We need a floor-standing dry-type transformer for electrical contractors fitting out shops, small offices and workshops. The building has 480 V or 240 V single-phase at 60 Hz, and they want 25 kVA of 120/240 V for lights and sockets. The two 120 V halves are never loaded equally, and it has to live with that. It's a commodity and buyers compare prices, so keep it cheap. We expect about 1,000 a year.

It stands indoors at up to 40 °C with no fan and no attention. Windings may rise 150 K. Efficiency must reach 98% at 35% load, impedance must be 4 to 6%, and it must take a 10 kV impulse. Bare live metal stays at least 12.7 mm from earthed metal. The case must keep out a 12.5 mm ball and falling drips. On a 480 V supply the electrician must be able to correct from 5% high to 10% low in 2.5% steps, power off, with ordinary spanners. Many will stand next to an office, so the case mustn't buzz.

Keep it inside 700 mm wide, 600 deep and 1,100 high, and under 180 kg. It gets trucked about, then lifted on a four-leg sling with 3/8 or 1/2 in shackles, legs up to 30 degrees off vertical; taking a lid off first is fine. It bolts down with 1/2 in or M12 anchors. Conduit is trade size 1-1/4 or 2, coming in low at the sides. Supply and earth wires are bare-ended, up to 1/0 AWG. Load cables have one-hole lugs for an M8 bolt. The breaker is upstream and not ours.

**Design reasoning**

**What 25 kVA asks for**

The load draws 25,000 / 240 = 104 A. The supply gives 52 A at 480 V, or 58 A when it sags to 432 V. The mechanical cases are a four-leg lift, in which two legs may take everything, and a jolt on the truck, taken as 2 g.

**Two legs or one coil**

The first choice is one coil on a centre leg, or half of each winding on each of two legs. I take two legs with windings 224 mm high. One coil of the same thickness would be twice as high and, even with the half-height yokes of a centre-leg core, bring the 955 mm case to about 1,090, barely inside the limit. Made twice as thick instead, it lengthens the mean primary turn by about 118 mm, or 18%, and buries more of the conductor away from air.

Two coils also suit the two supplies. Each has a 240 V primary: in series for 480 V, in parallel for 240 V.

The catch is unequal load. With each 120 V half on its own leg, loading one half would leave the other leg's primary unopposed and shift the neutral. So each secondary has two 60 V sections, and each 120 V half joins the inner section of one leg to the outer section of the other. That costs two welded crossovers behind the core.

**Turns, iron and aluminium**

The legs are 88 x 127 mm of grain-oriented steel. At 3 V a turn and 96% steel in the stack, flux density is 3 / (4.44 x 60 x 0.0112 x 0.96) = 1.05 T. The steel could work at 1.3 T with about a fifth fewer turns, but estimated impedance would then fall from 4.9% to about 3.6%, below the band. The price is about 86 kg of lightly worked core.

Each secondary has 40 turns and each primary 84, tapped at 72, 76, 80 and 84. In series the nominal taps give 160 turns to 80. Moving the connection on one coil by one tap changes 4 turns in 160, which is 2.5%.

The strip is aluminium: 28.5 mm² in the primary (1.8 A/mm²) and 54 mm² in the secondary (1.9 A/mm²). Copper of equal resistance would weigh about 29 kg against 14 and cost more per kilo.

**Letting the heat out**

Winding loss is 52² x 0.105 Ω plus 104² x 0.0206 Ω, times 1.6 for hot aluminium: about 810 W. The core adds an estimated 70 W. A closed case at the full permitted size has about 3.3 m² of skin; at 5 W/m²K from inside air to room, that air sits 53 K up, a third of the allowance. Slots let part of the heat leave with the air and keep the case smaller.

Air enters through 240 floor slots and leaves through 48 under the cover. A duct separates the windings, 20 mm wide at front and rear but 8 mm at the sides, because width there widens the window and the yokes. One 8 x 20 mm stick, turned either way, spaces both.

Slots are 9 mm wide. Lips on the side panels narrow the open ends of the vent recesses to 10.6 mm. A sloping ledge below the slots and an overhanging cover deal with drips.

**Holding the core and keeping it quiet**

Four identical 3 mm steel channels clamp the yokes. Their M8 bolts pass outside the core in glass-epoxy sleeves, so no sheet is pierced, and the core rests on three of the lower sleeves.

Core and coils, about 115 kg, stand on four rubber pads, 280 N each. Two hat-shaped bridges carry the pads. Bending at a pad hole is 280 N x 71.5 mm = 20 Nm on 246 mm³, or 81 MPa, and 163 MPa in the jolt, against a yield of 235 MPa. Plate of 4 mm would see about 370 MPa and yield, so the bridges are 6 mm. Two top brackets steady the core against the walls through more pads. Sideways jolts on the pads and top brackets have still to be worked out.

At 180 kg a sling leg sees at most 180 x 9.81 / (2 x cos 30°) = 1,020 N. Four eyes are welded between the top clamps and reached with the cover off. The lift passes into the core through clamp friction and varnish: 1,770 N over two faces at 0.15 needs 5.9 kN of squeeze, or 1.2 kN from each of five bolts.

**Terminals and taps**

A tap switch would be quicker to set, but it adds cost and moving contacts for a job done once. A flexible copper jumper bolts to aluminium flags on the coils instead. For 480 V it joins a tap on one coil to a tap on the other; for 240 V it and a second one each go from a tap to the opposite supply terminal. Two side by side at 480 V would have to be moved together, or they would short the turns between, and such a short can burn the coil. So only one is fitted, which carries 52 A alone at 240 V anyway. The other is packed loose for 240 V users, and may get lost.

Six aluminium angles sit on a glass-polyester channel between the bridges. Ribs under them fit the channel and stop them turning. The tightest live gap is here: 15.5 mm from a terminal's rear edge to the lower clamp. Play in the bolt holes can take up to 1.6 mm of it, so 13.5 mm would leave only 11.9 mm at worst. The price is that the secondary leads run close behind the rail. The rail is slender; 100 N at mid-span bends it about 5 mm, so lug bolts need a second spanner.

**Making 1,000 a year**

This volume suits programmed sheet work without dedicated press tools. Panels and pan are turret punched with one slot tool and folded; cover, feet, bridges, clamps, eyes and brackets are laser cut and folded, with flanges long enough for the die. Core strips are sheared to one width and laced. Windings and their paper are wound on a mandrel, which asks for rounded corners.

Insulating supports are sawn from constant sections, as are terminals and wire lugs. Tap flags, at 8,000 a year, justify a blanking tool and are then bent; links are laser cut; pads and window insulators are cut on steel-rule dies. Fasteners, cable, ring terminals and the earth braid are bought.

**Order of assembly**

1. Wind each coil from the tube outwards, weld on the tap flags and tape it.
2. Lace three sides of the core, fit the lower clamps, lower and wedge the coils, lace in the top yoke and fit the top clamps. Varnish and bake as one.
3. Bolt feet, pan and bridges together; lower the core on to its pads.
4. Fit rail, terminals, leads, earth braid, links and jumper; test.
5. Fit brackets, sides, panels and cover.

**Check against the brief**

- 480 or 240 V to 120/240 V: met by the turns, exactly 2:1 at 480 V.
- Unequal halves: to be tested for neutral shift; the cross-connection loads both primaries alike.
- Correction at 480 V: met, 504 to 432 V in 2.5% steps with spanners. At 240 V both coils must use the same tap, so steps are 5%.
- Rise of 150 K: to be tested; estimate 130 K. The yokes cover much of the window-side duct ends, and the outlets have a fifth of the floor slots' area. The lowest tap is the hardest case.
- Efficiency: to be tested. At 35% load, 99 W + 70 W on 8,750 W gives about 98.1%, a thin margin.
- Impedance: to be tested; estimate 4.9%.
- Impulse of 10 kV: to be tested.
- Live clearance: met, 15.5 mm nominal; with all the play in the bolt holes taken up, 15.5 - 1.6 = 13.9 mm. Cutting and bending errors must stay within the last 1.2 mm.
- 12.5 mm ball: met, 10.6 mm at the widest vent gap. Drips: to be tested.
- Buzz: to be tested; every core mount has a rubber pad, but its steel bolt bridges it, and the earth braid and leads cross over too. If it is heard, the bolts need rubber washers, and rubber sleeves in wider holes, which aren't in the model yet.
- Size: met, 596 x 530 x 955 mm over screw heads.
- Mass: met, 156 kg.
- Sling: to be tested; the sums give the load and the squeeze needed, but the bolts' torque and the eyes' stress must be worked out before release, and the eyes and the friction path need a proof lift.
- Anchors, conduit and cables: met, with 14 mm foot holes, 44 and 63 mm knockouts, 10 mm wire bores and M8 load bolts.
- Low price: not costed.

design.py (build123d, millimetres) builds the pieces and their assembly, and ends with product, the parts list, where each made piece names the folder of its shop programs. Its other words: bodies: what moves as one, the first standing still; joins: how the copies of a body hold; order: each copy with the way it comes from, and how far; yearly: how many are made in a year; spec: the ratings, loads, sizes and flows of such a product; tools: tool points with their payload; harnesses: wires and cables with their ends, holds and runs, cut to length. Part 1 of 2:

FILE: design.py
"""Single-phase ventilated dry-type transformer, 25 kVA, 240 x 480 V to 120/240 V, 60 Hz."""
from collections import Counter
from math import cos, prod, radians, sin, tan

from build123d import *


UP, DOWN, FRONT, BACK, LEFT, RIGHT = (0, 0, 1), (0, 0, -1), (0, -1, 0), (0, 1, 0), (-1, 0, 0), (1, 0, 0)
STANDING, HANGING = (Align.CENTER, Align.CENTER, Align.MIN), (Align.CENTER, Align.CENTER, Align.MAX)
BOTH = (-1, 1)
M6, M6_CLEAR, M8, M8_CLEAR = 6, 6.6, 8, 9
SHEET, PLATE = 1.5, 3  # both are bent to an inside radius of one thickness
ANGLE_T = 4  # wall of the extruded terminals

# Case
WIDTH, DEPTH, HEIGHT = 578, 514, 955
COVER_DEPTH, COVER_LIP, COVER_PLAY, CORNER_GAP = 530, 42, 1, 0.3
COVER_SCREWS = [(-180, 930), (180, 930)]  # y, z; they draw the lips and the walls' free top edges together
SIDE_BOTTOM, SIDE_FLANGE = 43, 38
GUARD_Z, GUARD_L, GUARD_LEAN, RELIEF_L = 822, 16, 25, 12  # lips that keep a 12.5 ball out of the ends of the vent recesses
SIDE_SCREWS = [(-200, 58), (0, 58), (200, 58)]  # y, z
KNOCKOUTS = [(-15, 170, 44), (-100, 170, 63)]  # y, z, d for conduit of trade sizes 1-1/4 and 2
KNOCKOUT_H, CLINCH_HOLE = 1.2, 8.7
PANEL_W, PANEL_BOTTOM, PANEL_SHOULDER, PANEL_TOP = 570, 59, 829, 945
PANEL_SCREW_X, PANEL_SCREW_Z = 273, (115, 461, 807)
KEYHOLE_L, KEYHOLE_W = 14, 8
VENT_W, RECESS, LEDGE_ANGLE, LEDGE_Z = 500, 25, 35, 831
TAB_Z, TAB_ANGLE, TAB_L, SLIT_W, SLIT_L = 86, 5, 27, 2, 30
TAB_SCREW_X, TAB_SCREW_DROP = 227, 17
SLOT_L, SLOT_W, SLOT_PITCH = 37, 9, 14  # in groups of three; a 12.7 rod can't enter a slot
VENT_GROUPS, VENT_PITCH, VENT_Z = 8, 53, 893

# Base
FOOT_L, FOOT_H, FOOT_SOLE, FOOT_TOP = 506, 83, 42, 60
ANCHOR_D, ANCHOR_X, ANCHOR_Y = 14, 265, 220  # for 1/2 in or M12 floor anchors
PAN_W, PAN_D, PAN_LIP_W = 572, 502, 490
PAN_COLUMNS, PAN_ROWS, PAN_PITCH = 10, 8, 42
BRIDGE_X, BRIDGE_W, BRIDGE_T, BRIDGE_R = 248, 50, 6, 10
BRIDGE_TOP, BRIDGE_SPAN, BRIDGE_L, BASE_BOLT_Y = 317, 312, 406, 179
PAD_L, PAD_W, PAD_T, PAD_R, PAD_HOLE, PAD_X = 36, 30, 10, 1, 10, 240

# Core: 88 x 127 legs at 3 V a turn work at 1.05 T
LEG, STACK, WINDOW_W, WINDOW_H, CORE_Z = 88, 127, 90, 256, 567
CORE_LAP, PACKETS = 10, 16
CLAMP_L, CLAMP_H, CLAMP_FLANGE, CLAMP_LIP, FLANGE_HOLE = 512, 80, 30, 16, 18
TIES = [(-138, 59), (-122, 19), (0, 19), (122, 19), (138, 59)]  # x, height over the wide flange
SPARE_HOLES = [(24, 19, 5), (61, 22, 10), (98, 19, 5), (158, 48, 10), (238, 26, 24)]  # x, height, d
SLEEVE_D, SLEEVE_WALL, SLEEVE_L = 10, 0.8, STACK - 1
EYE_X, EYE_W, EYE_DEPTH, EYE_H, EYE_HOLE, EYE_RIM = 183, 70, 26, 56, 24, 12  # for a 3/8 or 1/2 in shackle
BRACKET_W, BRACKET_FOOT, BRACKET_H, BRACKET_Y = 90, 56, 72, -50
BRACKET_SLOT_L, BRACKET_SLOT_Y, BRACKET_SLOT_Z = 17, 23, (23, 50)

# Coils: a secondary of two 60 V sections, one over the other, under a primary tapped at 216, 228, 240 and 252 V.
# For the 150 K rise, film, aramid, glass tape, varnish and high-temperature glass-polyester spacers form a class 220 system.
PRIMARY_TURNS, SECONDARY_TURNS, TAP_TURNS, VOLTS_A_TURN = 84, 40, 4, 3
PRIMARY_STRIP, SECONDARY_STRIP, SECONDARY_STRANDS, WINDING_H = (9.5, 3), (10, 2.7), 2, 224
PRIMARY_AMPS, SECONDARY_AMPS = 52, 104
TAIL_ORDER = ("inner start", "outer start", "outer finish", "inner finish")  # along +x on the back of either secondary
INSULATOR_T, INSULATOR_W, RIDGE_W, RIDGE_H = 1, 88, 10, 16
WEDGE_W, WEDGE_GAP, WEDGE_X, TUBE_PLAY = 25, 5, 26, 2
WEDGE_L, WEDGE_TIP, WEDGE_HEEL = 210, 1.6, 4
BLOCK_L, BLOCK_T, COLLAR_STEP = 40, 12, 2
PAPER, SECONDARY_BUILD, PRIMARY_BUILD, WRAP_T = 1.5, 12, 13.5, 1
STICK_L, STICK_W, CORNER_WALL, CORNER_RIBS = 20, 8, 4, 3
BARRIER_R, SHOULDER_R, WRAP_H, LAP_PITCH, LAP_W, LAP_DEPTH = 37, 6, 250, 16, 1, 0.3
TAP_X, TAP_TOP, TAP_REACH, TURN_PITCH, NOMINAL_TAP = 25, 58, 40, 12, 2
TENT_L, TENT_H, TENT_RISE, TAPED_L = 108, 32, 7, 18  # the tape gathered round a tap
FLAG_L, FLAG_H, FLAG_W, FLAG_HOLE, FLAG_R = 40, 16, 16, 26, 1.5
RING_T, RING_W, RING_HOLE, RING_NECK, RING_SPLAY = 2, 14, 6.4, 15.5, 30  # lug M6 for 25 mm2
BARREL_D, BARREL_BORE, BARREL_L, BARREL_DROOP = 9, 7, 17, 60

# Terminals
RAIL_L, RAIL_W, RAIL_H, RAIL_T, RAIL_Y, RAIL_SCREW_X = 512, 30, 14, 3, -135, 243
TERMINAL_W, TERMINAL_BASE, TERMINAL_FACE = 42, 61, 35
PACKER_L, PACKER_W, PACKER_H = 36, 16, RAIL_H - RAIL_T
KEY_T, KEY_H, KEY_PLAY = 3, 6, 0.3
X_PITCH, X_HEIGHT, X_HOLE = 69, 39, 23
H_X, H_HEIGHT, H_HOLE = 172, 56, 42
LINK_H = 34
LUG_L, LUG_W, LUG_H, LUG_BODY, LUG_TANG, LUG_HOLE = 36, 18, 26, 16, 4, 9
LUG_BORE, LUG_BORE_Z, SET_SCREW_L, SET_SCREW_PROUD = 10, 9.5, 20, 2  # takes 14 to 1/0 AWG
EARTH_LUG_AT = (25, -186)
STRAP_T, STRAP_W, STRAP_TAB, STRAP_X, STRAP_BOW = 2, 22, 24, -197, 66
STRAP_FOOT = (-240, -108)
JUMPER_L, H_START_X, LEAD_Y = 480, 18, -113
H_PASSAGE, X_PASSAGE, TAIL_PITCH, LEAD_REAR, LEAD_SAG, CROSSOVER_SAG = 10.5, 13, 25, 140, 42, 38
CLEAT_L, CLEAT_W, CLEAT_H, CLEAT_BORE, CLEAT_X, CLEAT_BOLT_X = 280, 25, 15, 12, (120, 58), 87
WASHER_T, WASHER_M6_T, PENNY_T = 2, 1.6, 1.5
CONE_M6_T, CONE_M8_T = 1.5, 2  # conical washers, pressed flat

# Sizes that follow
WALL_X, COVER_X = WIDTH / 2 - SHEET, WIDTH / 2 + COVER_PLAY + SHEET
KEYHOLE_Z = PANEL_SCREW_Z[-1] + (KEYHOLE_L - KEYHOLE_W) / 2
PAN_TOP = FOOT_H + SHEET
CLAMP_BOTTOM = BRIDGE_TOP + PAD_T
CLAMP_TOP = 2 * CORE_Z - CLAMP_BOTTOM
PAD_Y = STACK / 2 + FLANGE_HOLE
BRACKET_X, BRACKET_Z = WALL_X - PAD_T, CLAMP_TOP + PAD_T
WALL_BOLT_Y, WALL_BOLT_Z = BRACKET_Y + BRACKET_SLOT_Y, BRACKET_Z + BRACKET_SLOT_Z[0]
COIL_X, COIL_H = (LEG + WINDOW_W) / 2, WINDOW_H - 2 * INSULATOR_T  # the yokes press the coils to this height
WINDING_BOTTOM, COLLAR_H = CORE_Z - WINDING_H / 2, (COIL_H - WINDING_H) / 2
BLOCK_H = CORE_Z - COIL_H / 2 - CLAMP_BOTTOM - CLAMP_H
WEDGE_SHIFT = WEDGE_L * (WEDGE_HEEL + WEDGE_TIP - WEDGE_GAP) / (WEDGE_HEEL - WEDGE_TIP)
TAP_H, TAP_T, SECONDARY_MM2 = PRIMARY_STRIP[0], 2 * PRIMARY_STRIP[1], SECONDARY_STRANDS * prod(SECONDARY_STRIP)
RAIL_TOP = BRIDGE_TOP + RAIL_H
X_PLACES = [(k - 1.5) * X_PITCH for k in range(4)]  # X1, X3, X2, X4
TAPS = [(BOTH[k % 2], TAP_TOP - TAP_TURNS * TURN_PITCH * k) for k in range(4)]  # side, height
SET_SCREW_X = LUG_HOLE - LUG_L + LUG_BODY / 2
TAB_WAY = Vector(0, -cos(radians(TAB_ANGLE)), -sin(radians(TAB_ANGLE)))
TAB_DOWN = Vector(0, sin(radians(TAB_ANGLE)), -cos(radians(TAB_ANGLE)))
TAB_ROOT = Vector(0, -(DEPTH + SHEET) / 2, TAB_Z)
TAB_SCREWS = [TAB_ROOT + TAB_DOWN * TAB_SCREW_DROP + TAB_WAY * SHEET / 2 + (s * TAB_SCREW_X, 0, 0) for s in BOTH]


def grown(outline, build):
    width, depth, radius = outline
    return width + 2 * build, depth + 2 * build, radius + build


TUBE_BORE = (LEG + TUBE_PLAY, STACK + 2 * WEDGE_GAP, WEDGE_GAP)  # width, depth, corner radius
SECONDARY_BORE = grown(TUBE_BORE, PAPER)
DUCT_BORE = grown(SECONDARY_BORE, SECONDARY_BUILD)
BARRIER_BORE = (DUCT_BORE[0] + 2 * STICK_W, DUCT_BORE[1] + 2 * STICK_L, BARRIER_R)
PRIMARY_BORE = grown(BARRIER_BORE, PAPER)
WRAP_BORE = grown(PRIMARY_BORE, PRIMARY_BUILD)
TAP_ROOTS = [Pos(side * TAP_X, -WRAP_BORE[1] / 2, z) for side, z in TAPS]


def seat(point, way):
    """A place on a face, its z pointing away from the work."""
    return Plane(origin=point, z_dir=way).location


def bent(middle_line, thickness, radius=None):
    """The section of a bent sheet."""
    with BuildSketch(mode=Mode.PRIVATE) as section:
        with BuildLine():
            FilletPolyline(*middle_line, radius=(radius or thickness) + thickness / 2)
        trace(line_width=thickness)
    return section.sketch


def slot_group():
    with BuildSketch(mode=Mode.PRIVATE) as group:
        with GridLocations(SLOT_PITCH, 0, 3, 1):
            SlotOverall(SLOT_L, SLOT_W, rotation=90)
    return group.sketch


def sleeve(bore, build, height):
    # One layer of a coil, about the middle of its leg; its turns and their paper are drawn as one solid
    with BuildPart(mode=Mode.PRIVATE) as layer:
        with BuildSketch():
            RectangleRounded(*grown(bore, build))
            RectangleRounded(*bore, mode=Mode.SUBTRACT)
        extrude(amount=height / 2, both=True)
    return layer.part


# Clinch nuts, on the inner faces
SIDE_NUTS = [seat((PANEL_SCREW_X, s * (DEPTH / 2 - SHEET), z), (0, -s, 0)) for s in BOTH for z in PANEL_SCREW_Z]
SIDE_NUTS += [seat((WALL_X, y, z), LEFT) for y, z in COVER_SCREWS]
PAN_NUTS = [Rot(Z=turn) * seat(at - TAB_WAY * 2 * SHEET, -TAB_WAY) for turn in (0, 180) for at in TAB_SCREWS]
FOOT_NUTS = [seat((WALL_X - PLATE, y, z), LEFT) for y, z in SIDE_SCREWS]

PAN_GROUPS = [((i - (PAN_COLUMNS - 1) / 2) * PAN_PITCH, (j - (PAN_ROWS - 1) / 2) * PAN_PITCH, 90 * ((i + j) % 2))
              for j in range(PAN_ROWS) for i in range(PAN_COLUMNS)]  # x, y, angle: a basket weave


def make_cover():
    x, y, z = COVER_X - SHEET / 2, (COVER_DEPTH - SHEET) / 2, -SHEET / 2
    bend = 2 * SHEET
    with BuildPart() as cover:
        with BuildSketch(Plane.XZ):
            add(bent([(-x, -COVER_LIP), (-x, z), (x, z), (x, -COVER_LIP)], SHEET))
        extrude(amount=COVER_DEPTH / 2 - bend, both=True)
        with BuildSketch(Plane.YZ):
            add(bent([(-y, -COVER_LIP), (-y, z), (y, z), (y, -COVER_LIP)], SHEET))
        extrude(amount=COVER_X - bend, both=True)
        with Locations((0, 0, -COVER_LIP)):  # the lips run on past their bends and close the corners
            with GridLocations(0, 2 * y, 1, 2):
                Box(2 * COVER_X, SHEET, COVER_LIP - bend, align=STANDING)
            with GridLocations(2 * x, 0, 2, 1):
                Box(SHEET, COVER_DEPTH - 2 * (SHEET + CORNER_GAP), COVER_LIP - bend, align=STANDING)
        with Locations([seat((0, at, height - HEIGHT), RIGHT) for at, height in COVER_SCREWS]):
            Hole(M6_CLEAR / 2)
    return cover.part


RELIEFS = [(WIDTH / 2 - SIDE_FLANGE, s * DEPTH / 2, GUARD_Z - SLIT_W / 2) for s in BOTH]


def make_side_panel():
    x, y, edge = (WIDTH - SHEET) / 2, (DEPTH - SHEET) / 2, WIDTH / 2 - SIDE_FLANGE
    channel = [(edge, -y), (x, -y), (x, y), (edge, y)]
    guard_x, guard_y = edge + GUARD_L * sin(radians(GUARD_LEAN)), y - GUARD_L * cos(radians(GUARD_LEAN))
    with BuildPart() as side:
        with BuildSketch(Plane.XY.offset(PANEL_BOTTOM)):
            add(bent(channel, SHEET))
        extrude(amount=GUARD_Z - PANEL_BOTTOM, dir=UP)
        with BuildSketch(Plane.XY.offset(GUARD_Z)):
            add(bent([(guard_x, -guard_y), *channel, (guard_x, guard_y)], SHEET))
        extrude(amount=HEIGHT - 2 * SHEET - GUARD_Z, dir=UP)
        with BuildSketch(*[Plane(at, RIGHT, FRONT) for at in RELIEFS]):
            SlotOverall(RELIEF_L, SLIT_W)
        extrude(amount=SHEET, both=True, mode=Mode.SUBTRACT)
        with Locations((x, 0, SIDE_BOTTOM)):  # skirt over the foot
            Box(SHEET, FOOT_L, PANEL_BOTTOM - SIDE_BOTTOM, align=STANDING)
        with Locations(SIDE_NUTS):
            Hole(CLINCH_HOLE / 2, 2 * SHEET)
        with Locations([seat((x, *at), RIGHT) for at in SIDE_SCREWS]):
            Hole(M6_CLEAR / 2, SHEET)
        with Locations([seat((x, s * WALL_BOLT_Y, WALL_BOLT_Z), RIGHT) for s in BOTH]):  # for either hand
            Hole(M8_CLEAR / 2, SHEET)
        for *at, d in KNOCKOUTS:  # sheared through but for two tabs; drawn shut
            with Locations(seat((WALL_X, *at), LEFT)):
                Cylinder(d / 2, KNOCKOUT_H, align=STANDING)
            with Locations(seat((WIDTH / 2, *at), RIGHT)):
                Hole(d / 2, KNOCKOUT_H)
    return side.part


def make_vent_panel():
    # The front panel; the rear one is the same
    y, tip = TAB_ROOT.Y, TAB_ROOT + TAB_DOWN * TAB_L
    ledge_top = LEDGE_Z + RECESS / tan(radians(LEDGE_ANGLE))
    wing = (PANEL_W - VENT_W) / 2
    with BuildPart() as panel:
        with BuildSketch(Plane.YZ):
            add(bent([(tip.Y, tip.Z), (y, TAB_Z), (y, LEDGE_Z), (y + RECESS, ledge_top), (y + RECESS, PANEL_TOP)], SHEET))
        extrude(amount=VENT_W / 2, both=True)
        with Locations([(s * (VENT_W + wing) / 2, y, PANEL_BOTTOM) for s in BOTH]):
            Box(wing, SHEET, PANEL_SHOULDER - PANEL_BOTTOM, align=STANDING)
        with BuildSketch(Plane.XZ):
            with Locations((0, VENT_Z)), GridLocations(VENT_PITCH, 0, VENT_GROUPS, 1):
                add(slot_group())
            with Locations([(s * PANEL_SCREW_X, z) for s in BOTH for z in PANEL_SCREW_Z]):
                Circle(KEYHOLE_W / 2)
            with Locations((PANEL_SCREW_X, KEYHOLE_Z)):
                SlotOverall(KEYHOLE_L, KEYHOLE_W, rotation=90)
            with Locations([(s * VENT_W / 2, PANEL_BOTTOM) for s in BOTH]):  # slits free the bottom tab
                SlotOverall(2 * SLIT_L, SLIT_W, rotation=90)
        extrude(amount=DEPTH, dir=FRONT, mode=Mode.SUBTRACT)
        with Locations([seat(at, TAB_WAY) for at in TAB_SCREWS]):
            Hole(KEYHOLE_W / 2, 2 * SHEET)
    return panel.part


def make_floor_pan():
    lip = TAB_ROOT - TAB_WAY * SHEET  # the lips lie behind the panels' tabs
    z = FOOT_H + SHEET / 2
    corner, tip = lip + TAB_DOWN * ((z - lip.Z) / TAB_DOWN.Z), lip + TAB_DOWN * TAB_L
    with BuildPart() as pan:
        with BuildSketch(Plane.YZ):
            add(bent([(tip.Y, tip.Z), (corner.Y, z), (-corner.Y, z), (-tip.Y, tip.Z)], SHEET))
        extrude(amount=PAN_LIP_W / 2, both=True)
        with Locations((0, 0, z)):
            Box(PAN_W, PAN_D, SHEET)
        with Locations(PAN_NUTS):
            Hole(CLINCH_HOLE / 2, 2 * SHEET)
        with BuildSketch(Plane.XY.offset(FOOT_H)):
            with Locations([Location((x, y), angle) for x, y, angle in PAN_GROUPS]):
                add(slot_group())
            with GridLocations(2 * BRIDGE_X, 2 * BASE_BOLT_Y, 2, 2):
                Circle(M8_CLEAR / 2)
            with Locations(EARTH_LUG_AT, STRAP_FOOT):
                Circle(M6_CLEAR / 2)
        extrude(amount=SHEET, dir=UP, mode=Mode.SUBTRACT)
    return pan.part


def make_foot():
    x, low, high = WALL_X - PLATE / 2, PLATE / 2, FOOT_H - PLATE / 2
    with BuildPart() as foot:
        with BuildSketch(Plane.XZ):
            add(bent([(WALL_X - FOOT_SOLE, low), (x, low), (x, high), (WALL_X - FOOT_TOP, high)], PLATE))
        extrude(amount=FOOT_L / 2, both=True)
        with Locations([(ANCHOR_X, s * ANCHOR_Y, low) for s in BOTH]):
            Hole(ANCHOR_D / 2, PLATE)
        with Locations([(BRIDGE_X, s * BASE_BOLT_Y, high) for s in BOTH]):
            Hole(M8_CLEAR / 2, PLATE)
        with Locations([(-STRAP_FOOT[0], s * STRAP_FOOT[1], high) for s in BOTH]):
            Hole(M6_CLEAR / 2, PLATE)
        with Locations(FOOT_NUTS):
            Hole(CLINCH_HOLE / 2, 2 * PLATE)
    return foot.part


BRIDGE_TAPPED = [seat((RAIL_SCREW_X - BRIDGE_X, s * RAIL_Y, BRIDGE_TOP), UP) for s in BOTH]
BRIDGE_DRILLED = [seat((0, s * BASE_BOLT_Y, PAN_TOP + BRIDGE_T), UP) for s in BOTH]


def make_bridge():
    y, low, high = (BRIDGE_SPAN - BRIDGE_T) / 2, PAN_TOP + BRIDGE_T / 2, BRIDGE_TOP - BRIDGE_T / 2
    with BuildPart() as bridge:
        with BuildSketch(Plane.YZ):
            add(bent([(-BRIDGE_L / 2, low), (-y, low), (-y, high), (y, high), (y, low), (BRIDGE_L / 2, low)], BRIDGE_T, BRIDGE_R))
        extrude(amount=BRIDGE_W / 2, both=True)
        with Locations(BRIDGE_DRILLED + [Pos(PAD_X - BRIDGE_X, s * PAD_Y, BRIDGE_TOP) for s in BOTH]):
            Hole(M8_CLEAR / 2, BRIDGE_T)
        with Locations(BRIDGE_TAPPED):
            Hole(M6 / 2, BRIDGE_T)
    return bridge.part


def make_pad():
    # Its lock nut is run down snug; the core's weight squeezes it about 0.5, drawn unloaded
    with BuildPart() as pad:
        with BuildSketch():
            RectangleRounded(PAD_L, PAD_W, PAD_R)
            Circle(PAD_HOLE / 2, mode=Mode.SUBTRACT)
        extrude(amount=PAD_T)
    return pad.part


def core_limb(inside):
    # A stack of mitred strips, its window edge on the z axis. They are staggered, so that leg and yoke lap sheet over sheet at each corner.
    # The stagger changes every two sheets; drawn in thicker packets
    with BuildPart() as limb:
        for k in range(PACKETS):
            with BuildSketch(Plane.XZ.offset(STACK * (k / PACKETS - 0.5))), Locations((0, BOTH[k % 2] * CORE_LAP / 2)):
                Polygon((0, -inside / 2), (LEG, -inside / 2 - LEG), (LEG, inside / 2 + LEG), (0, inside / 2), align=None)
            extrude(amount=STACK / PACKETS)
    return limb.part


def make_core_leg():
    return core_limb(WINDOW_H)


def make_core_yoke():
    return core_limb(WINDOW_W)


def make_core_clamp():
    y, low, high = -PLATE / 2, PLATE / 2, CLAMP_H - PLATE / 2
    with BuildPart() as clamp:
        with BuildSketch(Plane.YZ):
            add(bent([(-CLAMP_FLANGE, low), (y, low), (y, high), (-CLAMP_LIP, high)], PLATE))
        extrude(amount=CLAMP_L / 2, both=True)
        with BuildSketch(Plane.XZ):
            with Locations(TIES):
                Circle(M8_CLEAR / 2)
            for x, z, d in SPARE_HOLES:
                with Locations((-x, z), (x, z)):
                    Circle(d / 2)
        extrude(amount=PLATE, mode=Mode.SUBTRACT)
        with Locations([(s * x, -FLANGE_HOLE, 0) for s in BOTH for x in (PAD_X, CLEAT_BOLT_X)]):
            Hole(M8_CLEAR / 2, PLATE)
        with Locations([(s * STRAP_X, -FLANGE_HOLE, low) for s in BOTH]):
            Hole(M6_CLEAR / 2, PLATE)
    return clamp.part


def make_tie_sleeve():
    # Keeps a tie bolt off the sheets' edges, and seats the core in its clamps
    with BuildPart() as tube:
        Cylinder(SLEEVE_D / 2, SLEEVE_L)
        Hole(SLEEVE_D / 2 - SLEEVE_WALL)
    return tube.part


def make_lifting_eye():
    # A channel welded by its legs to the inner face of a top clamp, open to the cable above
    x, y = (EYE_W - PLATE) / 2, EYE_DEPTH - PLATE / 2
    with BuildPart() as eye:
        with BuildSketch():
            add(bent([(-x, 0), (-x, y), (x, y), (x, 0)], PLATE))
        extrude(amount=EYE_H, dir=DOWN)
        with Locations(seat((0, y, -EYE_RIM - EYE_HOLE / 2), BACK)):
            Hole(EYE_HOLE / 2)
    return eye.part


def make_top_bracket():
    with BuildPart() as bracket:
        with BuildSketch(Plane.XZ):
            add(bent([(-BRACKET_FOOT, PLATE / 2), (-PLATE / 2, PLATE / 2), (-PLATE / 2, BRACKET_H)], PLATE))
        extrude(amount=BRACKET_W / 2, both=True)
        with BuildSketch(Plane.YZ):
            with Locations([(s * BRACKET_SLOT_Y, z) for s in BOTH for z in BRACKET_SLOT_Z] + [(0, BRACKET_SLOT_Z[0])]):
                SlotOverall(BRACKET_SLOT_L, M8_CLEAR, rotation=90)
        extrude(amount=-PLATE, mode=Mode.SUBTRACT)
        with Locations([(PAD_X - BRACKET_X, s * (PAD_Y + BRACKET_Y), 0) for s in BOTH]):
            Hole(M8_CLEAR / 2, PLATE)
    return bracket.part


def make_winding_tube():
    return sleeve(TUBE_BORE, PAPER, COIL_H)


def make_secondary_winding():
    return sleeve(SECONDARY_BORE, SECONDARY_BUILD, WINDING_H)


def make_barrier():
    return sleeve(BARRIER_BORE, PAPER, COIL_H)


def make_primary_winding():
    # A tap is the strip itself, folded out of its turn as a flat loop. It keeps its film but for the tip, where the flag is welded.
    with BuildPart() as winding:
        add(sleeve(PRIMARY_BORE, PRIMARY_BUILD, WINDING_H))
        with BuildSketch(*TAP_ROOTS), Locations((0, (TAP_T - TAP_REACH) / 2)):
            SlotOverall(TAP_REACH + TAP_T, TAP_T, rotation=90)
        extrude(amount=TAP_H / 2, both=True)
    return winding.part


def collar(bore, build, leads, d, step=0):
    # Fills the margin between a winding's end turns and the end of the coil, and lets the leads through
    with BuildPart() as ring:
        add(sleeve(bore, build, COLLAR_H))
        if step:  # its last layers are narrower, and the wrap is drawn in over them
            with Locations((0, 0, -COLLAR_H / 2)):
                add(sleeve(grown(bore, build - step), build, 2 * SHOULDER_R), mode=Mode.SUBTRACT)
        with Locations(leads):
            Hole(d / 2)
    return ring.part


H_START = Vector(-H_START_X, -PRIMARY_BORE[1] / 2 - PAPER - H_PASSAGE / 2)
TAILS = {name: Vector((k - 1.5) * TAIL_PITCH, SECONDARY_BORE[1] / 2 + PAPER + X_PASSAGE / 2) for k, name in enumerate(TAIL_ORDER)}


def make_secondary_collar():
    return collar(SECONDARY_BORE, SECONDARY_BUILD, list(TAILS.values()), X_PASSAGE)


def make_primary_collar():
    return collar(PRIMARY_BORE, PRIMARY_BUILD, [H_START], H_PASSAGE, COLLAR_STEP)


def shouldered(build):
    """The outside of a coil, drawn in over its collars."""
    with BuildPart(mode=Mode.PRIVATE) as body:
        with BuildSketch():
            RectangleRounded(*grown(WRAP_BORE, build))
        extrude(amount=COIL_H / 2 + build, both=True)
        fillet(body.edges().filter_by(Plane.XY), SHOULDER_R + build)
    return body.part


def make_outer_wrap():
    with BuildPart() as wrap:
        add(shouldered(WRAP_T))
        Box(WIDTH, DEPTH, WRAP_H, mode=Mode.INTERSECT)
        lap = sleeve(grown(WRAP_BORE, WRAP_T - LAP_DEPTH), WRAP_T, LAP_W)  # the seam between two turns of tape
        with Locations([(0, 0, k * LAP_PITCH - WINDING_H / 2) for k in range(WINDING_H // LAP_PITCH + 1)]):
            add(lap, mode=Mode.SUBTRACT)
        for root in TAP_ROOTS:  # gathered and varnished hard, the tape insulates and braces each loop
            face = Plane(root.position, RIGHT, FRONT)
            with BuildSketch(face.offset(-TENT_RISE)), Locations((-root.position.X, 0)):
                RectangleRounded(TENT_L, TENT_H, 0.45 * TENT_H)
            with BuildSketch(face.offset(TENT_RISE)) as neck:
                RectangleRounded(TAP_T + 2 * WRAP_T, TAP_H + 2 * WRAP_T, WRAP_T)
            loft()
            extrude(neck.sketch, TAPED_L - TENT_RISE)
        add(shouldered(0), mode=Mode.SUBTRACT)
        with Locations(TAP_ROOTS):
            Box(TAP_T, 2 * TAP_REACH, TAP_H, mode=Mode.SUBTRACT)
    return wrap.part


def make_duct_stick():
    with BuildPart() as stick:
        Box(STICK_W, STICK_L, COIL_H)
    return stick.part


def make_corner_stick():
    # Its curved back carries barrier and primary round a corner of the duct; its ribs stand on the secondary
    width, depth, radius = BARRIER_BORE
    centre = Vector(width / 2 - radius, depth / 2 - radius)
    with BuildPart() as stick:
        with BuildSketch():
            RectangleRounded(*BARRIER_BORE)
            RectangleRounded(*grown(BARRIER_BORE, -CORNER_WALL), mode=Mode.SUBTRACT)
            with Locations(centre), PolarLocations(radius / 2, CORNER_RIBS, angular_range=90, endpoint=True):
                Rectangle(radius - CORNER_WALL, CORNER_WALL)
            RectangleRounded(*DUCT_BORE, mode=Mode.SUBTRACT)
            with Locations(centre - (CORNER_WALL / 2, CORNER_WALL / 2)):
                Rectangle(width, depth, align=Align.MIN, mode=Mode.INTERSECT)
        extrude(amount=COIL_H / 2, both=True)
    return stick.part


WEDGE_SECTION = [(0, 0), (WEDGE_HEEL, 0), (WEDGE_TIP, WEDGE_L), (0, WEDGE_L)]


def make_coil_wedge():
    # Two make a folding pair: one is bonded in the tube, the other is driven down behind it until tight and trimmed.
    # Its travel takes up 0.5 more or less of gap on each face of the leg.
    with BuildPart() as wedge:
        with BuildSketch(Plane.YZ):
            Polygon(*WEDGE_SECTION, align=None)
        extrude(amount=WEDGE_W / 2, both=True)
    return wedge.part


def make_coil_block():
    # The yokes hold a coil's window side from both ends; blocks on the rear clamps' lips hold both collars of its outer side
    with BuildPart() as block:
        Box(BLOCK_L, BLOCK_T, BLOCK_H, align=STANDING)
    return block.part


def make_window_insulator():
    z = INSULATOR_T / 2
    with BuildPart() as insulator:
        with BuildSketch(Plane.XZ):
            add(bent([(-INSULATOR_W / 2, z), (-RIDGE_W / 2, z), (0, RIDGE_H), (RIDGE_W / 2, z), (INSULATOR_W / 2, z)], INSULATOR_T))
        extrude(amount=STACK / 2, both=True)
    return insulator.part


def make_tap_flag():
    # Lies over the tip of its loop; the leg is welded to it, with a chill clamped on the loop behind.
    # Tin would burn so near the weld: its faces are brushed under joint compound, and the rings on it are tinned.
    with BuildPart() as flag:
        with BuildSketch(Plane.XZ):
            add(bent([(PLATE / 2, -FLAG_H), (PLATE / 2, -PLATE / 2), (FLAG_L, -PLATE / 2)], PLATE))
        extrude(amount=FLAG_W / 2, both=True)
        fillet(flag.edges().filter_by(Axis.Z).group_by(Axis.X)[-1] + flag.edges().filter_by(Axis.X).group_by(Axis.Z)[0], FLAG_R)
        with Locations((FLAG_HOLE, 0, 0)):
            Hole(M6_CLEAR / 2)
    return flag.part


def make_lead_cleat():
    # One of two halves that grip the four secondary leads under the rear clamp
    with BuildPart() as cleat:
        Box(CLEAT_L, CLEAT_W, CLEAT_H, align=HANGING)
        with Locations([seat((s * x, 0, 0), BACK) for s in BOTH for x in CLEAT_X]):
            Hole(CLEAT_BORE / 2)
        with GridLocations(2 * CLEAT_BOLT_X, 0, 2, 1):
            Hole(M8_CLEAR / 2)
    return cleat.part


RAIL_HOLES = sorted(X_PLACES + [s * x for s in BOTH for x in (H_X, RAIL_SCREW_X)])


def make_terminal_rail():
    with BuildPart() as rail:
        Box(RAIL_L, RAIL_W, RAIL_H, align=STANDING)
        with Locations((0, 0, RAIL_T)):
            Box(RAIL_L, RAIL_W - 2 * RAIL_T, RAIL_H, align=STANDING, mode=Mode.SUBTRACT)
        with Locations([(x, 0, 0) for x in RAIL_HOLES]):
            Hole(M6_CLEAR / 2)
    return rail.part


def make_rail_packer():
    # Fills the channel under a terminal, so that its bolt clamps through solid
    with BuildPart() as packer:
        Box(PACKER_L, PACKER_W, PACKER_H)
        Hole(M6_CLEAR / 2)
    return packer.part


def terminal_section(height):
    """An angle with two ribs under it, which key it in the rail's channel against turning."""
    front, back, key = -TERMINAL_FACE, TERMINAL_BASE - TERMINAL_FACE, RAIL_W / 2 - RAIL_T - KEY_PLAY
    ribs = [corner for y in (-key, key - KEY_T) for corner in [(y, 0), (y, -KEY_H), (y + KEY_T, -KEY_H), (y + KEY_T, 0)]]
    return [(front, 0), *ribs, (back, 0), (back, ANGLE_T), (front + ANGLE_T, ANGLE_T), (front + ANGLE_T, height), (front, height)]


H_SECTION, X_SECTION = terminal_section(H_HEIGHT), terminal_section(X_HEIGHT)


def terminal(section, hole_z, hole_d):
    with BuildPart() as angle:
        with BuildSketch(Plane.YZ):
            Polygon(*section, align=None)
        extrude(amount=TERMINAL_W / 2, both=True)
        Hole(M6_CLEAR / 2)
        with Locations(seat((0, -TERMINAL_FACE, hole_z), FRONT)):
            Hole(hole_d / 2)
    return angle.part


def make_primary_terminal():
    return terminal(H_SECTION, H_HOLE, M6_CLEAR)


def make_secondary_terminal():
    return terminal(X_SECTION, X_HOLE, M8_CLEAR)  # its M8 bolt takes a one-hole cable lug, hole 8.4


def make_link():
    """Both links join X2 to X3 for 120/240 V; for 120 V they join X1 to X3 and X2 to X4."""
    with BuildPart() as link:
        with BuildSketch():
            RectangleRounded(X_PITCH + TERMINAL_W, LINK_H, 2)
            Circle(M6_CLEAR / 2, mode=Mode.SUBTRACT)  # for the neutral's bonding bolt
            with GridLocations(X_PITCH, 0, 2, 1):
                Circle(M8_CLEAR / 2, mode=Mode.SUBTRACT)
        extrude(amount=PLATE)
    return link.part


LUG_SECTION = [(LUG_HOLE - x, z) for x, z in [(0, 0), (0, LUG_TANG), (LUG_L - LUG_BODY, LUG_TANG), (LUG_L - LUG_BODY, LUG_H), (LUG_L, LUG_H), (LUG_L, 0)]]


def make_wire_lug():
    with BuildPart() as lug:
        with BuildSketch(Plane.XZ):
            Polygon(*LUG_SECTION, align=None)
        extrude(amount=LUG_W / 2, both=True)
        Hole(M6_CLEAR / 2)
        with Locations(seat((0, 0, LUG_BORE_Z), LEFT)):
            Hole(LUG_BORE / 2)
        with Locations((SET_SCREW_X, 0, LUG_H)):
            Hole(M8 / 2, LUG_H - LUG_BORE_Z)
    return lug.part


def make_earth_strap():
    # A braid with pressed ends; it hangs in a slack bow from the lower clamp to the pan, away from the terminals
    skew, reach, drop = STRAP_FOOT[0] - STRAP_X, STRAP_FOOT[1] + PAD_Y, CLAMP_BOTTOM - PAN_TOP
    end = STRAP_TAB / 2
    with BuildPart() as strap:
        with BuildSketch(Plane.YZ):
            with BuildLine():
                for t in (0, STRAP_T):
                    Bezier((end, -t), (STRAP_BOW - t, -t), (reach + STRAP_BOW - t, t - drop), (reach + end, t - drop))
                Line((end, 0), (end, -STRAP_T))
                Line((reach + end, STRAP_T - drop), (reach + end, -drop))
            make_face()
        extrude(amount=drop, both=True)
        with BuildSketch(Plane.XZ):
            with BuildLine():
                left = TangentArc((-STRAP_W / 2, STRAP_T), (skew - STRAP_W / 2, -drop - STRAP_T), tangent=(0, -1))
                right = TangentArc(left @ 0 + (STRAP_W, 0), left @ 1 + (STRAP_W, 0), tangent=(0, -1))
                Line(left @ 0, right @ 0)
                Line(left @ 1, right @ 1)
            make_face()
        extrude(amount=drop, both=True, mode=Mode.INTERSECT)
        with Locations((0, 0, -STRAP_T / 2), (skew, reach, STRAP_T / 2 - drop)):
            Box(STRAP_TAB, STRAP_TAB, STRAP_T)
            Hole(M6_CLEAR / 2, STRAP_T)
    return strap.part


BARREL_MOUTH = Pos(RING_NECK, 0, RING_T) * Rot(Y=90 + BARREL_DROOP) * Pos(Z=BARREL_L)


def make_ring_terminal():
    with BuildPart() as ring:
        with BuildSketch():
            SlotCenterPoint(((RING_NECK + RING_T - RING_W / 2) / 2, 0), (0, 0), RING_W)
            Circle(RING_HOLE / 2, mode=Mode.SUBTRACT)
        extrude(amount=RING_T)
        with Locations(BARREL_MOUTH):
            Cylinder(BARREL_D / 2, BARREL_L, align=HANGING)
            Hole(BARREL_BORE / 2, BARREL_L - 2 * RING_T)
    return ring.part


def make_bolt(d, length, flats, head, flange=0):
    with BuildPart() as bolt:
        with BuildSketch():
            RegularPolygon(flats / 2, 6, major_radius=False)
        extrude(amount=head)
        Cone(0.48 * flats + 1.7 * head, 0.48 * flats, head, align=STANDING, mode=Mode.INTERSECT)
        if flange:
            Cylinder(flange / 2, 1.1, align=STANDING)
            with Locations((0, 0, 1.1)):
                Cone(flange / 2, 0.48 * flats, 1, align=STANDING)
        Cylinder(d / 2, length, align=HANGING)
        chamfer(bolt.edges().sort_by(Axis.Z)[0], 0.6)
    return bolt.part


def make_nut(d, flats, height, collar=0):
    with BuildPart() as nut:
        with BuildSketch():
            RegularPolygon(flats / 2, 6, major_radius=False)
            Circle(d / 2, mode=Mode.SUBTRACT)
        extrude(amount=height)
        if collar:
            Cylinder(0.45 * flats, height + collar, align=STANDING)
            Hole(d / 2)
    return nut.part


def make_clinch_nut():
    with BuildPart() as nut:
        Cylinder(11 / 2, 4, align=STANDING)
        Cylinder(CLINCH_HOLE / 2, 0.9, align=HANGING)
        Hole(M6 / 2)
    return nut.part


def make_washer(bore, outside, thickness):
    with BuildPart() as washer:
        Cylinder(outside / 2, thickness, align=STANDING)
        Hole(bore / 2)
    return washer.part


def make_set_screw():
    with BuildPart() as screw:
        Cylinder(M8 / 2, SET_SCREW_L, align=HANGING)
        with BuildSketch():
            RegularPolygon(2, 6, major_radius=False)
        extrude(amount=-4, mode=Mode.SUBTRACT)
    return screw.part


def over(places, height):
    return [place * Pos(Z=height) for place in places]


def behind(places, grip):
    """The seats on the far side of bolted joints."""
    return [place * Pos(Z=-grip) * Rot(X=180) for place in places]


# Places, each list in the order of fitting
HALVES = [Rot(Z=180), Rot(Z=0)]  # left and right, or rear and front
CORE = Pos(Z=CORE_Z)
FLIPS = [Rot(Y=0), Rot(Y=180)]
ENDS = [CORE * flip * Pos(Z=-CORE_Z) for flip in FLIPS]  # bottom and top of the core
COILS = [CORE * Pos(X=s * COIL_X) for s in BOTH]
COLLARS = [flip * Pos(Z=(COLLAR_H - COIL_H) / 2) for flip in FLIPS]
STICKS = [half * place for half in HALVES for place in (Pos(Y=(DUCT_BORE[1] + STICK_L) / 2), Pos(X=(DUCT_BORE[0] + STICK_W) / 2))]
CORNERS = [flip * half for flip in FLIPS for half in HALVES]
FIXED_WEDGES = [half * Pos(s * WEDGE_X, -TUBE_BORE[1] / 2, -COIL_H / 2) for half in HALVES for s in BOTH]
DRIVEN_WEDGES = [wedge * Pos(0, WEDGE_GAP, WEDGE_L + WEDGE_SHIFT) * Rot(X=180) for wedge in FIXED_WEDGES]
BLOCKS = [end * Pos(s * (COIL_X + (LEG + BLOCK_L) / 2), STACK / 2 + CLAMP_LIP - BLOCK_T / 2, CLAMP_BOTTOM + CLAMP_H) for end in ENDS for s in BOTH]
EYES = [half * Pos(s * EYE_X, -STACK / 2, CLAMP_TOP - (CLAMP_H - EYE_H) / 2) for half in HALVES for s in BOTH]
CLEATS = [Pos(0, PAD_Y, CLAMP_BOTTOM - CLEAT_H) * flip for flip in FLIPS[::-1]]
CLEAT_SEATS = [seat((s * CLEAT_BOLT_X, PAD_Y, CLAMP_BOTTOM - 2 * CLEAT_H), DOWN) for s in BOTH]
FLAGS = [root * Pos(-side * (TAP_T / 2 + PLATE), FLAG_W / 2 - TAP_REACH, FLAG_H - TAP_H / 2) * Rot(Z=90 - 90 * side)
         for root, (side, _) in zip(TAP_ROOTS, TAPS)]
TAP_SEATS = [Pos((coil * FLAGS[NOMINAL_TAP] * Pos(X=FLAG_HOLE)).position) for coil in COILS]
RINGS = [tap * Rot(Z=-RING_SPLAY - 90) for tap in TAP_SEATS]
TIE_HEADS = [seat((x, STACK / 2 + PLATE, CLAMP_BOTTOM + z), BACK) for x, z in TIES]
TIE_NUTS = behind(TIE_HEADS, STACK + 2 * PLATE)
BASE_SEATS = [half * Pos(X=BRIDGE_X) * hole for half in HALVES for hole in BRIDGE_DRILLED]
LOW_PADS = [Pos(s * PAD_X, k * PAD_Y, BRIDGE_TOP) for s in BOTH for k in BOTH]
TOP_PADS = [Pos(s * PAD_X, -PAD_Y, CLAMP_TOP) for s in BOTH]
WALL_PADS = [seat((s * BRACKET_X, WALL_BOLT_Y, WALL_BOLT_Z), (s, 0, 0)) for s in BOTH]
X_TERMINALS = [Pos(x, RAIL_Y, RAIL_TOP) for x in X_PLACES]
H_TERMINALS = [Pos(s * H_X, RAIL_Y, RAIL_TOP) for s in BOTH]
X_SEATS = [at * Pos(0, -TERMINAL_FACE, X_HOLE) * Rot(X=90) for at in X_TERMINALS]
LINE_SEATS, NEUTRAL_SEATS = X_SEATS[::3], over(X_SEATS[1:3], 2 * PLATE)
LINK = Pos(0, RAIL_Y - TERMINAL_FACE, RAIL_TOP + X_HOLE) * Rot(X=90)
H_LUGS = [at * Pos(0, -TERMINAL_FACE, H_HOLE) * Rot(X=90) * Rot(Z=90) for at in H_TERMINALS]
EARTH_LUG = Pos(*EARTH_LUG_AT, PAN_TOP)
LUGS = [EARTH_LUG, *H_LUGS]
STRAP_SEATS = [seat((STRAP_X, -PAD_Y, CLAMP_BOTTOM), DOWN), Pos(*STRAP_FOOT, PAN_TOP)]
RAIL_SEATS = [Pos(s * RAIL_SCREW_X, RAIL_Y, BRIDGE_TOP + RAIL_T) for s in BOTH]
TERMINALS = X_TERMINALS + H_TERMINALS
M6_HEADS = over(RAIL_SEATS, WASHER_M6_T + CONE_M6_T) + over(STRAP_SEATS, STRAP_T) + over(LUGS, LUG_TANG)
M6_HEADS += over([LINK], 2 * PLATE) + over(TAP_SEATS, RING_T)
M6_BACKS = behind(TERMINALS, RAIL_H + WASHER_M6_T) + behind(STRAP_SEATS[:1], PLATE) + behind(STRAP_SEATS[1:], SHEET + PLATE)
M6_BACKS += behind([EARTH_LUG], SHEET) + behind(H_LUGS, ANGLE_T) + behind([LINK], 0) + behind(TAP_SEATS, PLATE + WASHER_M6_T)
CLINCHED = [("Floor pan-1", place) for place in PAN_NUTS]
CLINCHED += [(f"{name}-{k + 1}", half * place) for name, places in [("Foot", FOOT_NUTS), ("Side panel", SIDE_NUTS)]
             for k, half in enumerate(HALVES) for place in places]
PANEL_SEATS = [seat((s * PANEL_SCREW_X, -DEPTH / 2 - SHEET, z), FRONT) for s in BOTH for z in PANEL_SCREW_Z]
PANEL_SEATS += [seat(at, TAB_WAY) for at in TAB_SCREWS]

if __name__ == "__main__":
    def at(places, piece):
        return [place * piece for place in places]

    screw, bolt_m6, long_bolt_m6 = (make_bolt(M6, length, 10, 6.6, flange=14.2) for length in (12, 20, 30))
    bolt_m8, terminal_bolt, pad_bolt, cleat_bolt, tie_bolt = (make_bolt(M8, length, 13, 5.3) for length in (25, 30, 35, 50, 150))
    washer, nut_m8, nut_m6 = make_washer(8.4, 24, WASHER_T), make_nut(M8, 13, 6.8), make_nut(M6, 10, 5.2)
    cone_m8, lock_nut = make_washer(8.4, 18, CONE_M8_T), make_nut(M8, 13, 6.8, collar=2.4)
    assembly = Compound(children=[
        *at(HALVES, make_foot()),  # Foot
        Location() * make_floor_pan(),  # Floor pan-1
        *at([half * Pos(X=BRIDGE_X) for half in HALVES], make_bridge()),  # Bridge
        *at(HALVES, make_side_panel()),  # Side panel
        *at(HALVES, make_vent_panel()),  # Vent panel
        Pos(Z=HEIGHT) * make_cover(),  # Cover-1
        *at(LOW_PADS + TOP_PADS + WALL_PADS, make_pad()),  # Pad
        *at([Pos(Y=BRACKET_Y) * half * Pos(BRACKET_X, 0, BRACKET_Z) for half in HALVES], make_top_bracket()),  # Top bracket
        *at([CORE * flip * Pos(X=WINDOW_W / 2) for flip in FLIPS[::-1]], make_core_leg()),  # Core leg
        *at([end * Pos(Z=CORE_Z - WINDOW_H / 2) * Rot(Y=90) for end in ENDS], make_core_yoke()),  # Core yoke
        *at([end * half * Pos(0, -STACK / 2, CLAMP_BOTTOM) for end in ENDS for half in HALVES], make_core_clamp()),  # Core clamp
        *at(EYES, make_lifting_eye()),  # Lifting eye
        *at([end * place for end in ENDS for place in over(TIE_HEADS, -PLATE - STACK / 2)], make_tie_sleeve()),  # Tie sleeve
        *at([CORE * flip * Pos(Z=-WINDOW_H / 2) for flip in FLIPS], make_window_insulator()),  # Window insulator
        *at(COILS, make_winding_tube()),  # Winding tube
        *at(COILS, make_secondary_winding()),  # Secondary winding
        *at([coil * end for coil in COILS for end in COLLARS], make_secondary_collar()),  # Secondary collar
        *at([coil * stick for coil in COILS for stick in STICKS], make_duct_stick()),  # Duct stick
        *at([coil * corner for coil in COILS for corner in CORNERS], make_corner_stick()),  # Corner stick
        *at(COILS, make_barrier()),  # Barrier
        *at(COILS, make_primary_winding()),  # Primary winding
        *at([coil * end for coil in COILS for end in COLLARS], make_primary_collar()),  # Primary collar
        *at(COILS, make_outer_wrap()),  # Outer wrap
        *at([coil * flag for coil in COILS for flag in FLAGS], make_tap_flag()),  # Tap flag
        *at([coil * wedge for wedges in (FIXED_WEDGES, DRIVEN_WEDGES) for coil in COILS for wedge in wedges], make_coil_wedge()),  # Coil wedge
        *at(BLOCKS, make_coil_block()),  # Coil block
        *at(CLEATS, make_lead_cleat()),  # Lead cleat
        Pos(STRAP_X, -PAD_Y, CLAMP_BOTTOM) * make_earth_strap(),  # Earth strap-1
        Pos(0, RAIL_Y, BRIDGE_TOP) * make_terminal_rail(),  # Terminal rail-1
        *at(over(TERMINALS, -PACKER_H / 2), make_rail_packer()),  # Rail packer
        *at(X_TERMINALS, make_secondary_terminal()),  # Secondary terminal
        *at(H_TERMINALS, make_primary_terminal()),  # Primary terminal
        *at([LINK, LINK * Pos(Z=PLATE)], make_link()),  # Link
        *at(LUGS, make_wire_lug()),  # Wire lug
        *at([lug * Pos(SET_SCREW_X, 0, LUG_H + SET_SCREW_PROUD) for lug in LUGS], make_set_screw()),  # Set screw
        *at(RINGS, make_ring_terminal()),  # Ring terminal
        *at([end * place for end in ENDS for place in over(TIE_HEADS, WASHER_T)], tie_bolt),  # Tie bolt
        *at([end * place for end in ENDS for place in TIE_HEADS + TIE_NUTS], washer),  # Washer
        *at(BASE_SEATS + over(LOW_PADS, PAD_T + PLATE) + CLEAT_SEATS + LINE_SEATS + behind(X_SEATS, ANGLE_T), washer),  # Washer
        *at(over(TOP_PADS, PAD_T + PLATE) + over(WALL_PADS, PAD_T + SHEET) + behind(WALL_PADS, PLATE), washer),  # Washer
        *at(NEUTRAL_SEATS, make_washer(8.4, 30, PENNY_T)),  # Link washer
        *at([end * place for end in ENDS for place in over(TIE_NUTS, WASHER_T)], cone_m8),  # Conical washer M8
        *at(behind(X_SEATS, ANGLE_T + WASHER_T), cone_m8),  # Conical washer M8
        *at(over(BASE_SEATS, WASHER_T), bolt_m8),  # Bolt M8
        *at(over(CLEAT_SEATS, WASHER_T), cleat_bolt),  # Cleat bolt
        *at(over(LINE_SEATS, WASHER_T) + over(NEUTRAL_SEATS, PENNY_T), terminal_bolt),  # Terminal bolt
        *at(over(LOW_PADS + TOP_PADS, PAD_T + PLATE + WASHER_T) + over(WALL_PADS, PAD_T + SHEET + WASHER_T), pad_bolt),  # Pad bolt
        *at([end * place for end in ENDS for place in over(TIE_NUTS, WASHER_T + CONE_M8_T)], nut_m8),  # Nut M8
        *at(behind(X_SEATS, ANGLE_T + WASHER_T + CONE_M8_T), nut_m8),  # Nut M8
        *at(behind(BASE_SEATS, BRIDGE_T + SHEET + PLATE) + behind(LOW_PADS, BRIDGE_T), lock_nut),  # Lock nut
        *at(behind(CLEAT_SEATS, 2 * CLEAT_H + PLATE) + behind(TOP_PADS, PLATE) + behind(WALL_PADS, PLATE + WASHER_T), lock_nut),  # Lock nut
        *at(over(TERMINALS, ANGLE_T), long_bolt_m6),  # Long bolt M6
        *at(M6_HEADS, bolt_m6),  # Bolt M6
        *at(RAIL_SEATS + behind(TERMINALS, RAIL_H) + behind(TAP_SEATS, PLATE), make_washer(6.4, 18, WASHER_M6_T)),  # Washer M6
        *at(over(RAIL_SEATS, WASHER_M6_T) + M6_BACKS, make_washer(6.4, 14, CONE_M6_T)),  # Conical washer M6
        *at(over(M6_BACKS, CONE_M6_T), nut_m6),  # Nut M6
        *at([place for _, place in CLINCHED], make_clinch_nut()),  # Clinch nut
        *at([half * seat((WIDTH / 2, *p), RIGHT) for half in HALVES for p in SIDE_SCREWS], screw),  # Screw
        *at([half * place for half in HALVES for place in PANEL_SEATS], screw),  # Screw
        *at([half * seat((COVER_X, *p), RIGHT) for half in HALVES for p in COVER_SCREWS], screw),  # Screw
    ])

fitted = Counter()


def put(name, count=1, way=UP, travel=40, **how):
    """A step of the order that fits the next copies of a piece."""
    fitted[name] += count
    copies = [f"{name}-{k + 1}" for k in range(fitted[name] - count, fitted[name])]
    return {"put": copies, **(how or {"from": list(way), "travel": travel})}


def coil_steps():
    return [put("Winding tube"), put("Secondary collar", 2, in_place="wound"), put("Secondary winding", in_place="wound"),
            put("Duct stick", len(STICKS), UP, COIL_H), put("Corner stick", len(CORNERS), UP, COIL_H), put("Barrier", in_place="wound"),
            put("Primary collar", 2, in_place="wound"), put("Primary winding", in_place="wound"), put("Tap flag", len(TAPS), FRONT),
            put("Outer wrap", in_place="wound"), put("Coil wedge", len(FIXED_WEDGES), DOWN, WEDGE_L)]


def clamp_steps(clamp):
    count = len(TIES)
    return [*clamp(BACK), put("Washer", count, BACK), put("Tie bolt", count, BACK, 160), put("Tie sleeve", count, FRONT, 160),
            *clamp(FRONT), put("Washer", count, FRONT), put("Conical washer M8", count, FRONT), put("Nut M8", count, FRONT)]


def lower_clamp(way):
    return [put("Core clamp", 1, way)]


def top_clamp(way):
    steps = [put("Core clamp"), put("Lifting eye", 2, -Vector(way))]
    group = f"clamp {fitted['Core clamp']}"
    return [{"group": group, "steps": steps}, {"put": [f"@{group}"], "from": way, "travel": 60}]


def bolted(count, way):
    """M6 bolts from one side, conical washers and nuts from the other."""
    return [put("Bolt M6", count, way), put("Conical washer M6", count, -Vector(way), 20), put("Nut M6", count, -Vector(way), 20)]


def clinched(name, side, rows, *more):
    """A foot or side panel gets its rows of clinch nuts aside, and then goes on from its side."""
    steps = [put(name), *[put("Clinch nut", count, way, 10) for count, way in rows], *more]
    group = f"{name.lower()} {fitted[name]}"
    return [{"group": group, "steps": steps}, {"put": [f"@{group}"], "from": [side, 0, 0], "travel": 70}]


def made(folder, material, finish, tapped=(), length=0, d=M6):
    threads = [{"male": False, "d": d, "pitch": 1 if d == M6 else 1.25, "from": hole.position, "to": (hole * Pos(Z=-length)).position} for hole in tapped]
    return {"folder": folder, "material": material, "finish": finish, **({"threads": threads} if threads else {})}


def varnished(name, count, *others, first=1):
    """Bonds the copies of a piece, so many to a coil, to that coil's copy of each of the others."""
    return [[f"{name}-{first + k}", f"{other}-{k // count + 1}", "glue"] for k in range(2 * count) for other in others]


def flange_bolt(length, threaded, kind=""):
    return {"bought": f"{kind}hex flange bolt M6 x {length}, class 8.8, zinc plated, DIN 6921", "material": "steel, class 8.8", "finish": "zinc steel",
            "threads": [{"male": True, "d": M6, "pitch": 1, "from": [0, 0, threaded - length], "to": [0, 0, -length]}]}


def lead(net, ends, via, size, amps, **more):
    # Its end is welded before the terminals are bolted to the rail, and it is bent into place at this step
    return {"name": f"Lead {net}", "after": "Nut M6-1", "ends": ends, "runs": [{"via": via, "cover": "sleeve", "dressed": True}],
            "wires": [[net, f"{via[0]}.1", f"{via[-1]}.1", f"{size:g} mm2 silicone black", amps]], **more}


def leaving(winding, coil, point):
    return {"on": f"{winding} winding-{coil + 1}", "by": "lead", "at": point + (BOTH[coil] * COIL_X, 0, WINDING_BOTTOM), "out": DOWN}


def primary_lead(net, coil):
    post = {"on": f"Primary terminal-{coil + 1}", "by": "weld", "at": (BOTH[coil] * H_X, LEAD_Y, RAIL_TOP + ANGLE_T), "out": UP}
    return lead(net, {"coil": leaving("Primary", coil, H_START), "post": post}, ["coil", "post"], prod(PRIMARY_STRIP), PRIMARY_AMPS)


def tail(coil, name):
    # Both coils are wound the same way, and their four tails leave the back in the same order
    return leaving("Secondary", coil, TAILS[name])


def secondary_lead(net, coil, k, place, rear=LEAD_REAR):
    start, x, to, z = tail(coil, TAIL_ORDER[k]), BOTH[coil] * CLEAT_X[k], X_PLACES[place], CLAMP_BOTTOM - CLEAT_H
    post = {"on": f"Secondary terminal-{place + 1}", "by": "weld", "at": (to, LEAD_Y, RAIL_TOP), "out": DOWN}
    cleat = {"by": "Lead cleat-2", "at": (x, PAD_Y, z), "along": FRONT, "after": "Lead cleat-2"}
    via = ["coil", (start["at"].X, rear, z + CLAMP_H), (x, rear, z + 2 * CLEAT_H), "cleat", (to, -STACK / 2, CLAMP_BOTTOM - LEAD_SAG), "post"]
    return lead(net, {"coil": start, "post": post}, via, SECONDARY_MM2, SECONDARY_AMPS, holds={"cleat": cleat})


def crossover(net, left_tail, right_tail, lane):
    # The finishes of one coil's inner section and the other's outer one, welded together behind the core and sleeved over
    left, right = tail(0, left_tail), {**tail(1, right_tail), "by": "weld"}
    y, z = LEAD_REAR + lane * TAIL_PITCH, WINDING_BOTTOM - CROSSOVER_SAG
    via = ["left", (left["at"].X + TAIL_PITCH / 2, y, z), (right["at"].X - TAIL_PITCH / 2, y, z), "right"]
    return lead(net, {"left": left, "right": right}, via, SECONDARY_MM2, SECONDARY_AMPS)


def jumper(via):
    """Joins the 240 V taps for 480 V; for 240 V it and a second one, packed loose, each go from a tap to the far H terminal."""
    ends = {}
    for coil, name in enumerate(("left", "right")):
        mouth = RINGS[coil] * BARREL_MOUTH
        ends[name] = {"on": f"Tap flag-{coil * len(TAPS) + NOMINAL_TAP + 1}", "drawn": f"Ring terminal-{coil + 1}", "by": "ring M6",
                      "at": mouth.position, "out": mouth.z_axis.direction}
    return {"name": "Tap jumper", "after": f"Nut M6-{len(M6_BACKS)}", "ends": ends, "runs": [["left", JUMPER_L, *via, "right"]],
            "wires": [["H2-H3", "left.1", "right.1", "25 mm2 silicone black", PRIMARY_AMPS]]}


GREY, OLIVE, VARNISHED, CREAM = "#939ba2 paint", "#4a4c38 paint", "#4a4c38 plastic", "#e8e0b0 plastic"

product = {
    "name": "Single-phase dry-type transformer, 25 kVA",
    "yearly": 1000,
    "pieces": {
        "Foot": made("foot", "mild steel S235", GREY),
        "Floor pan": made("floor_pan", "steel DC01", GREY),
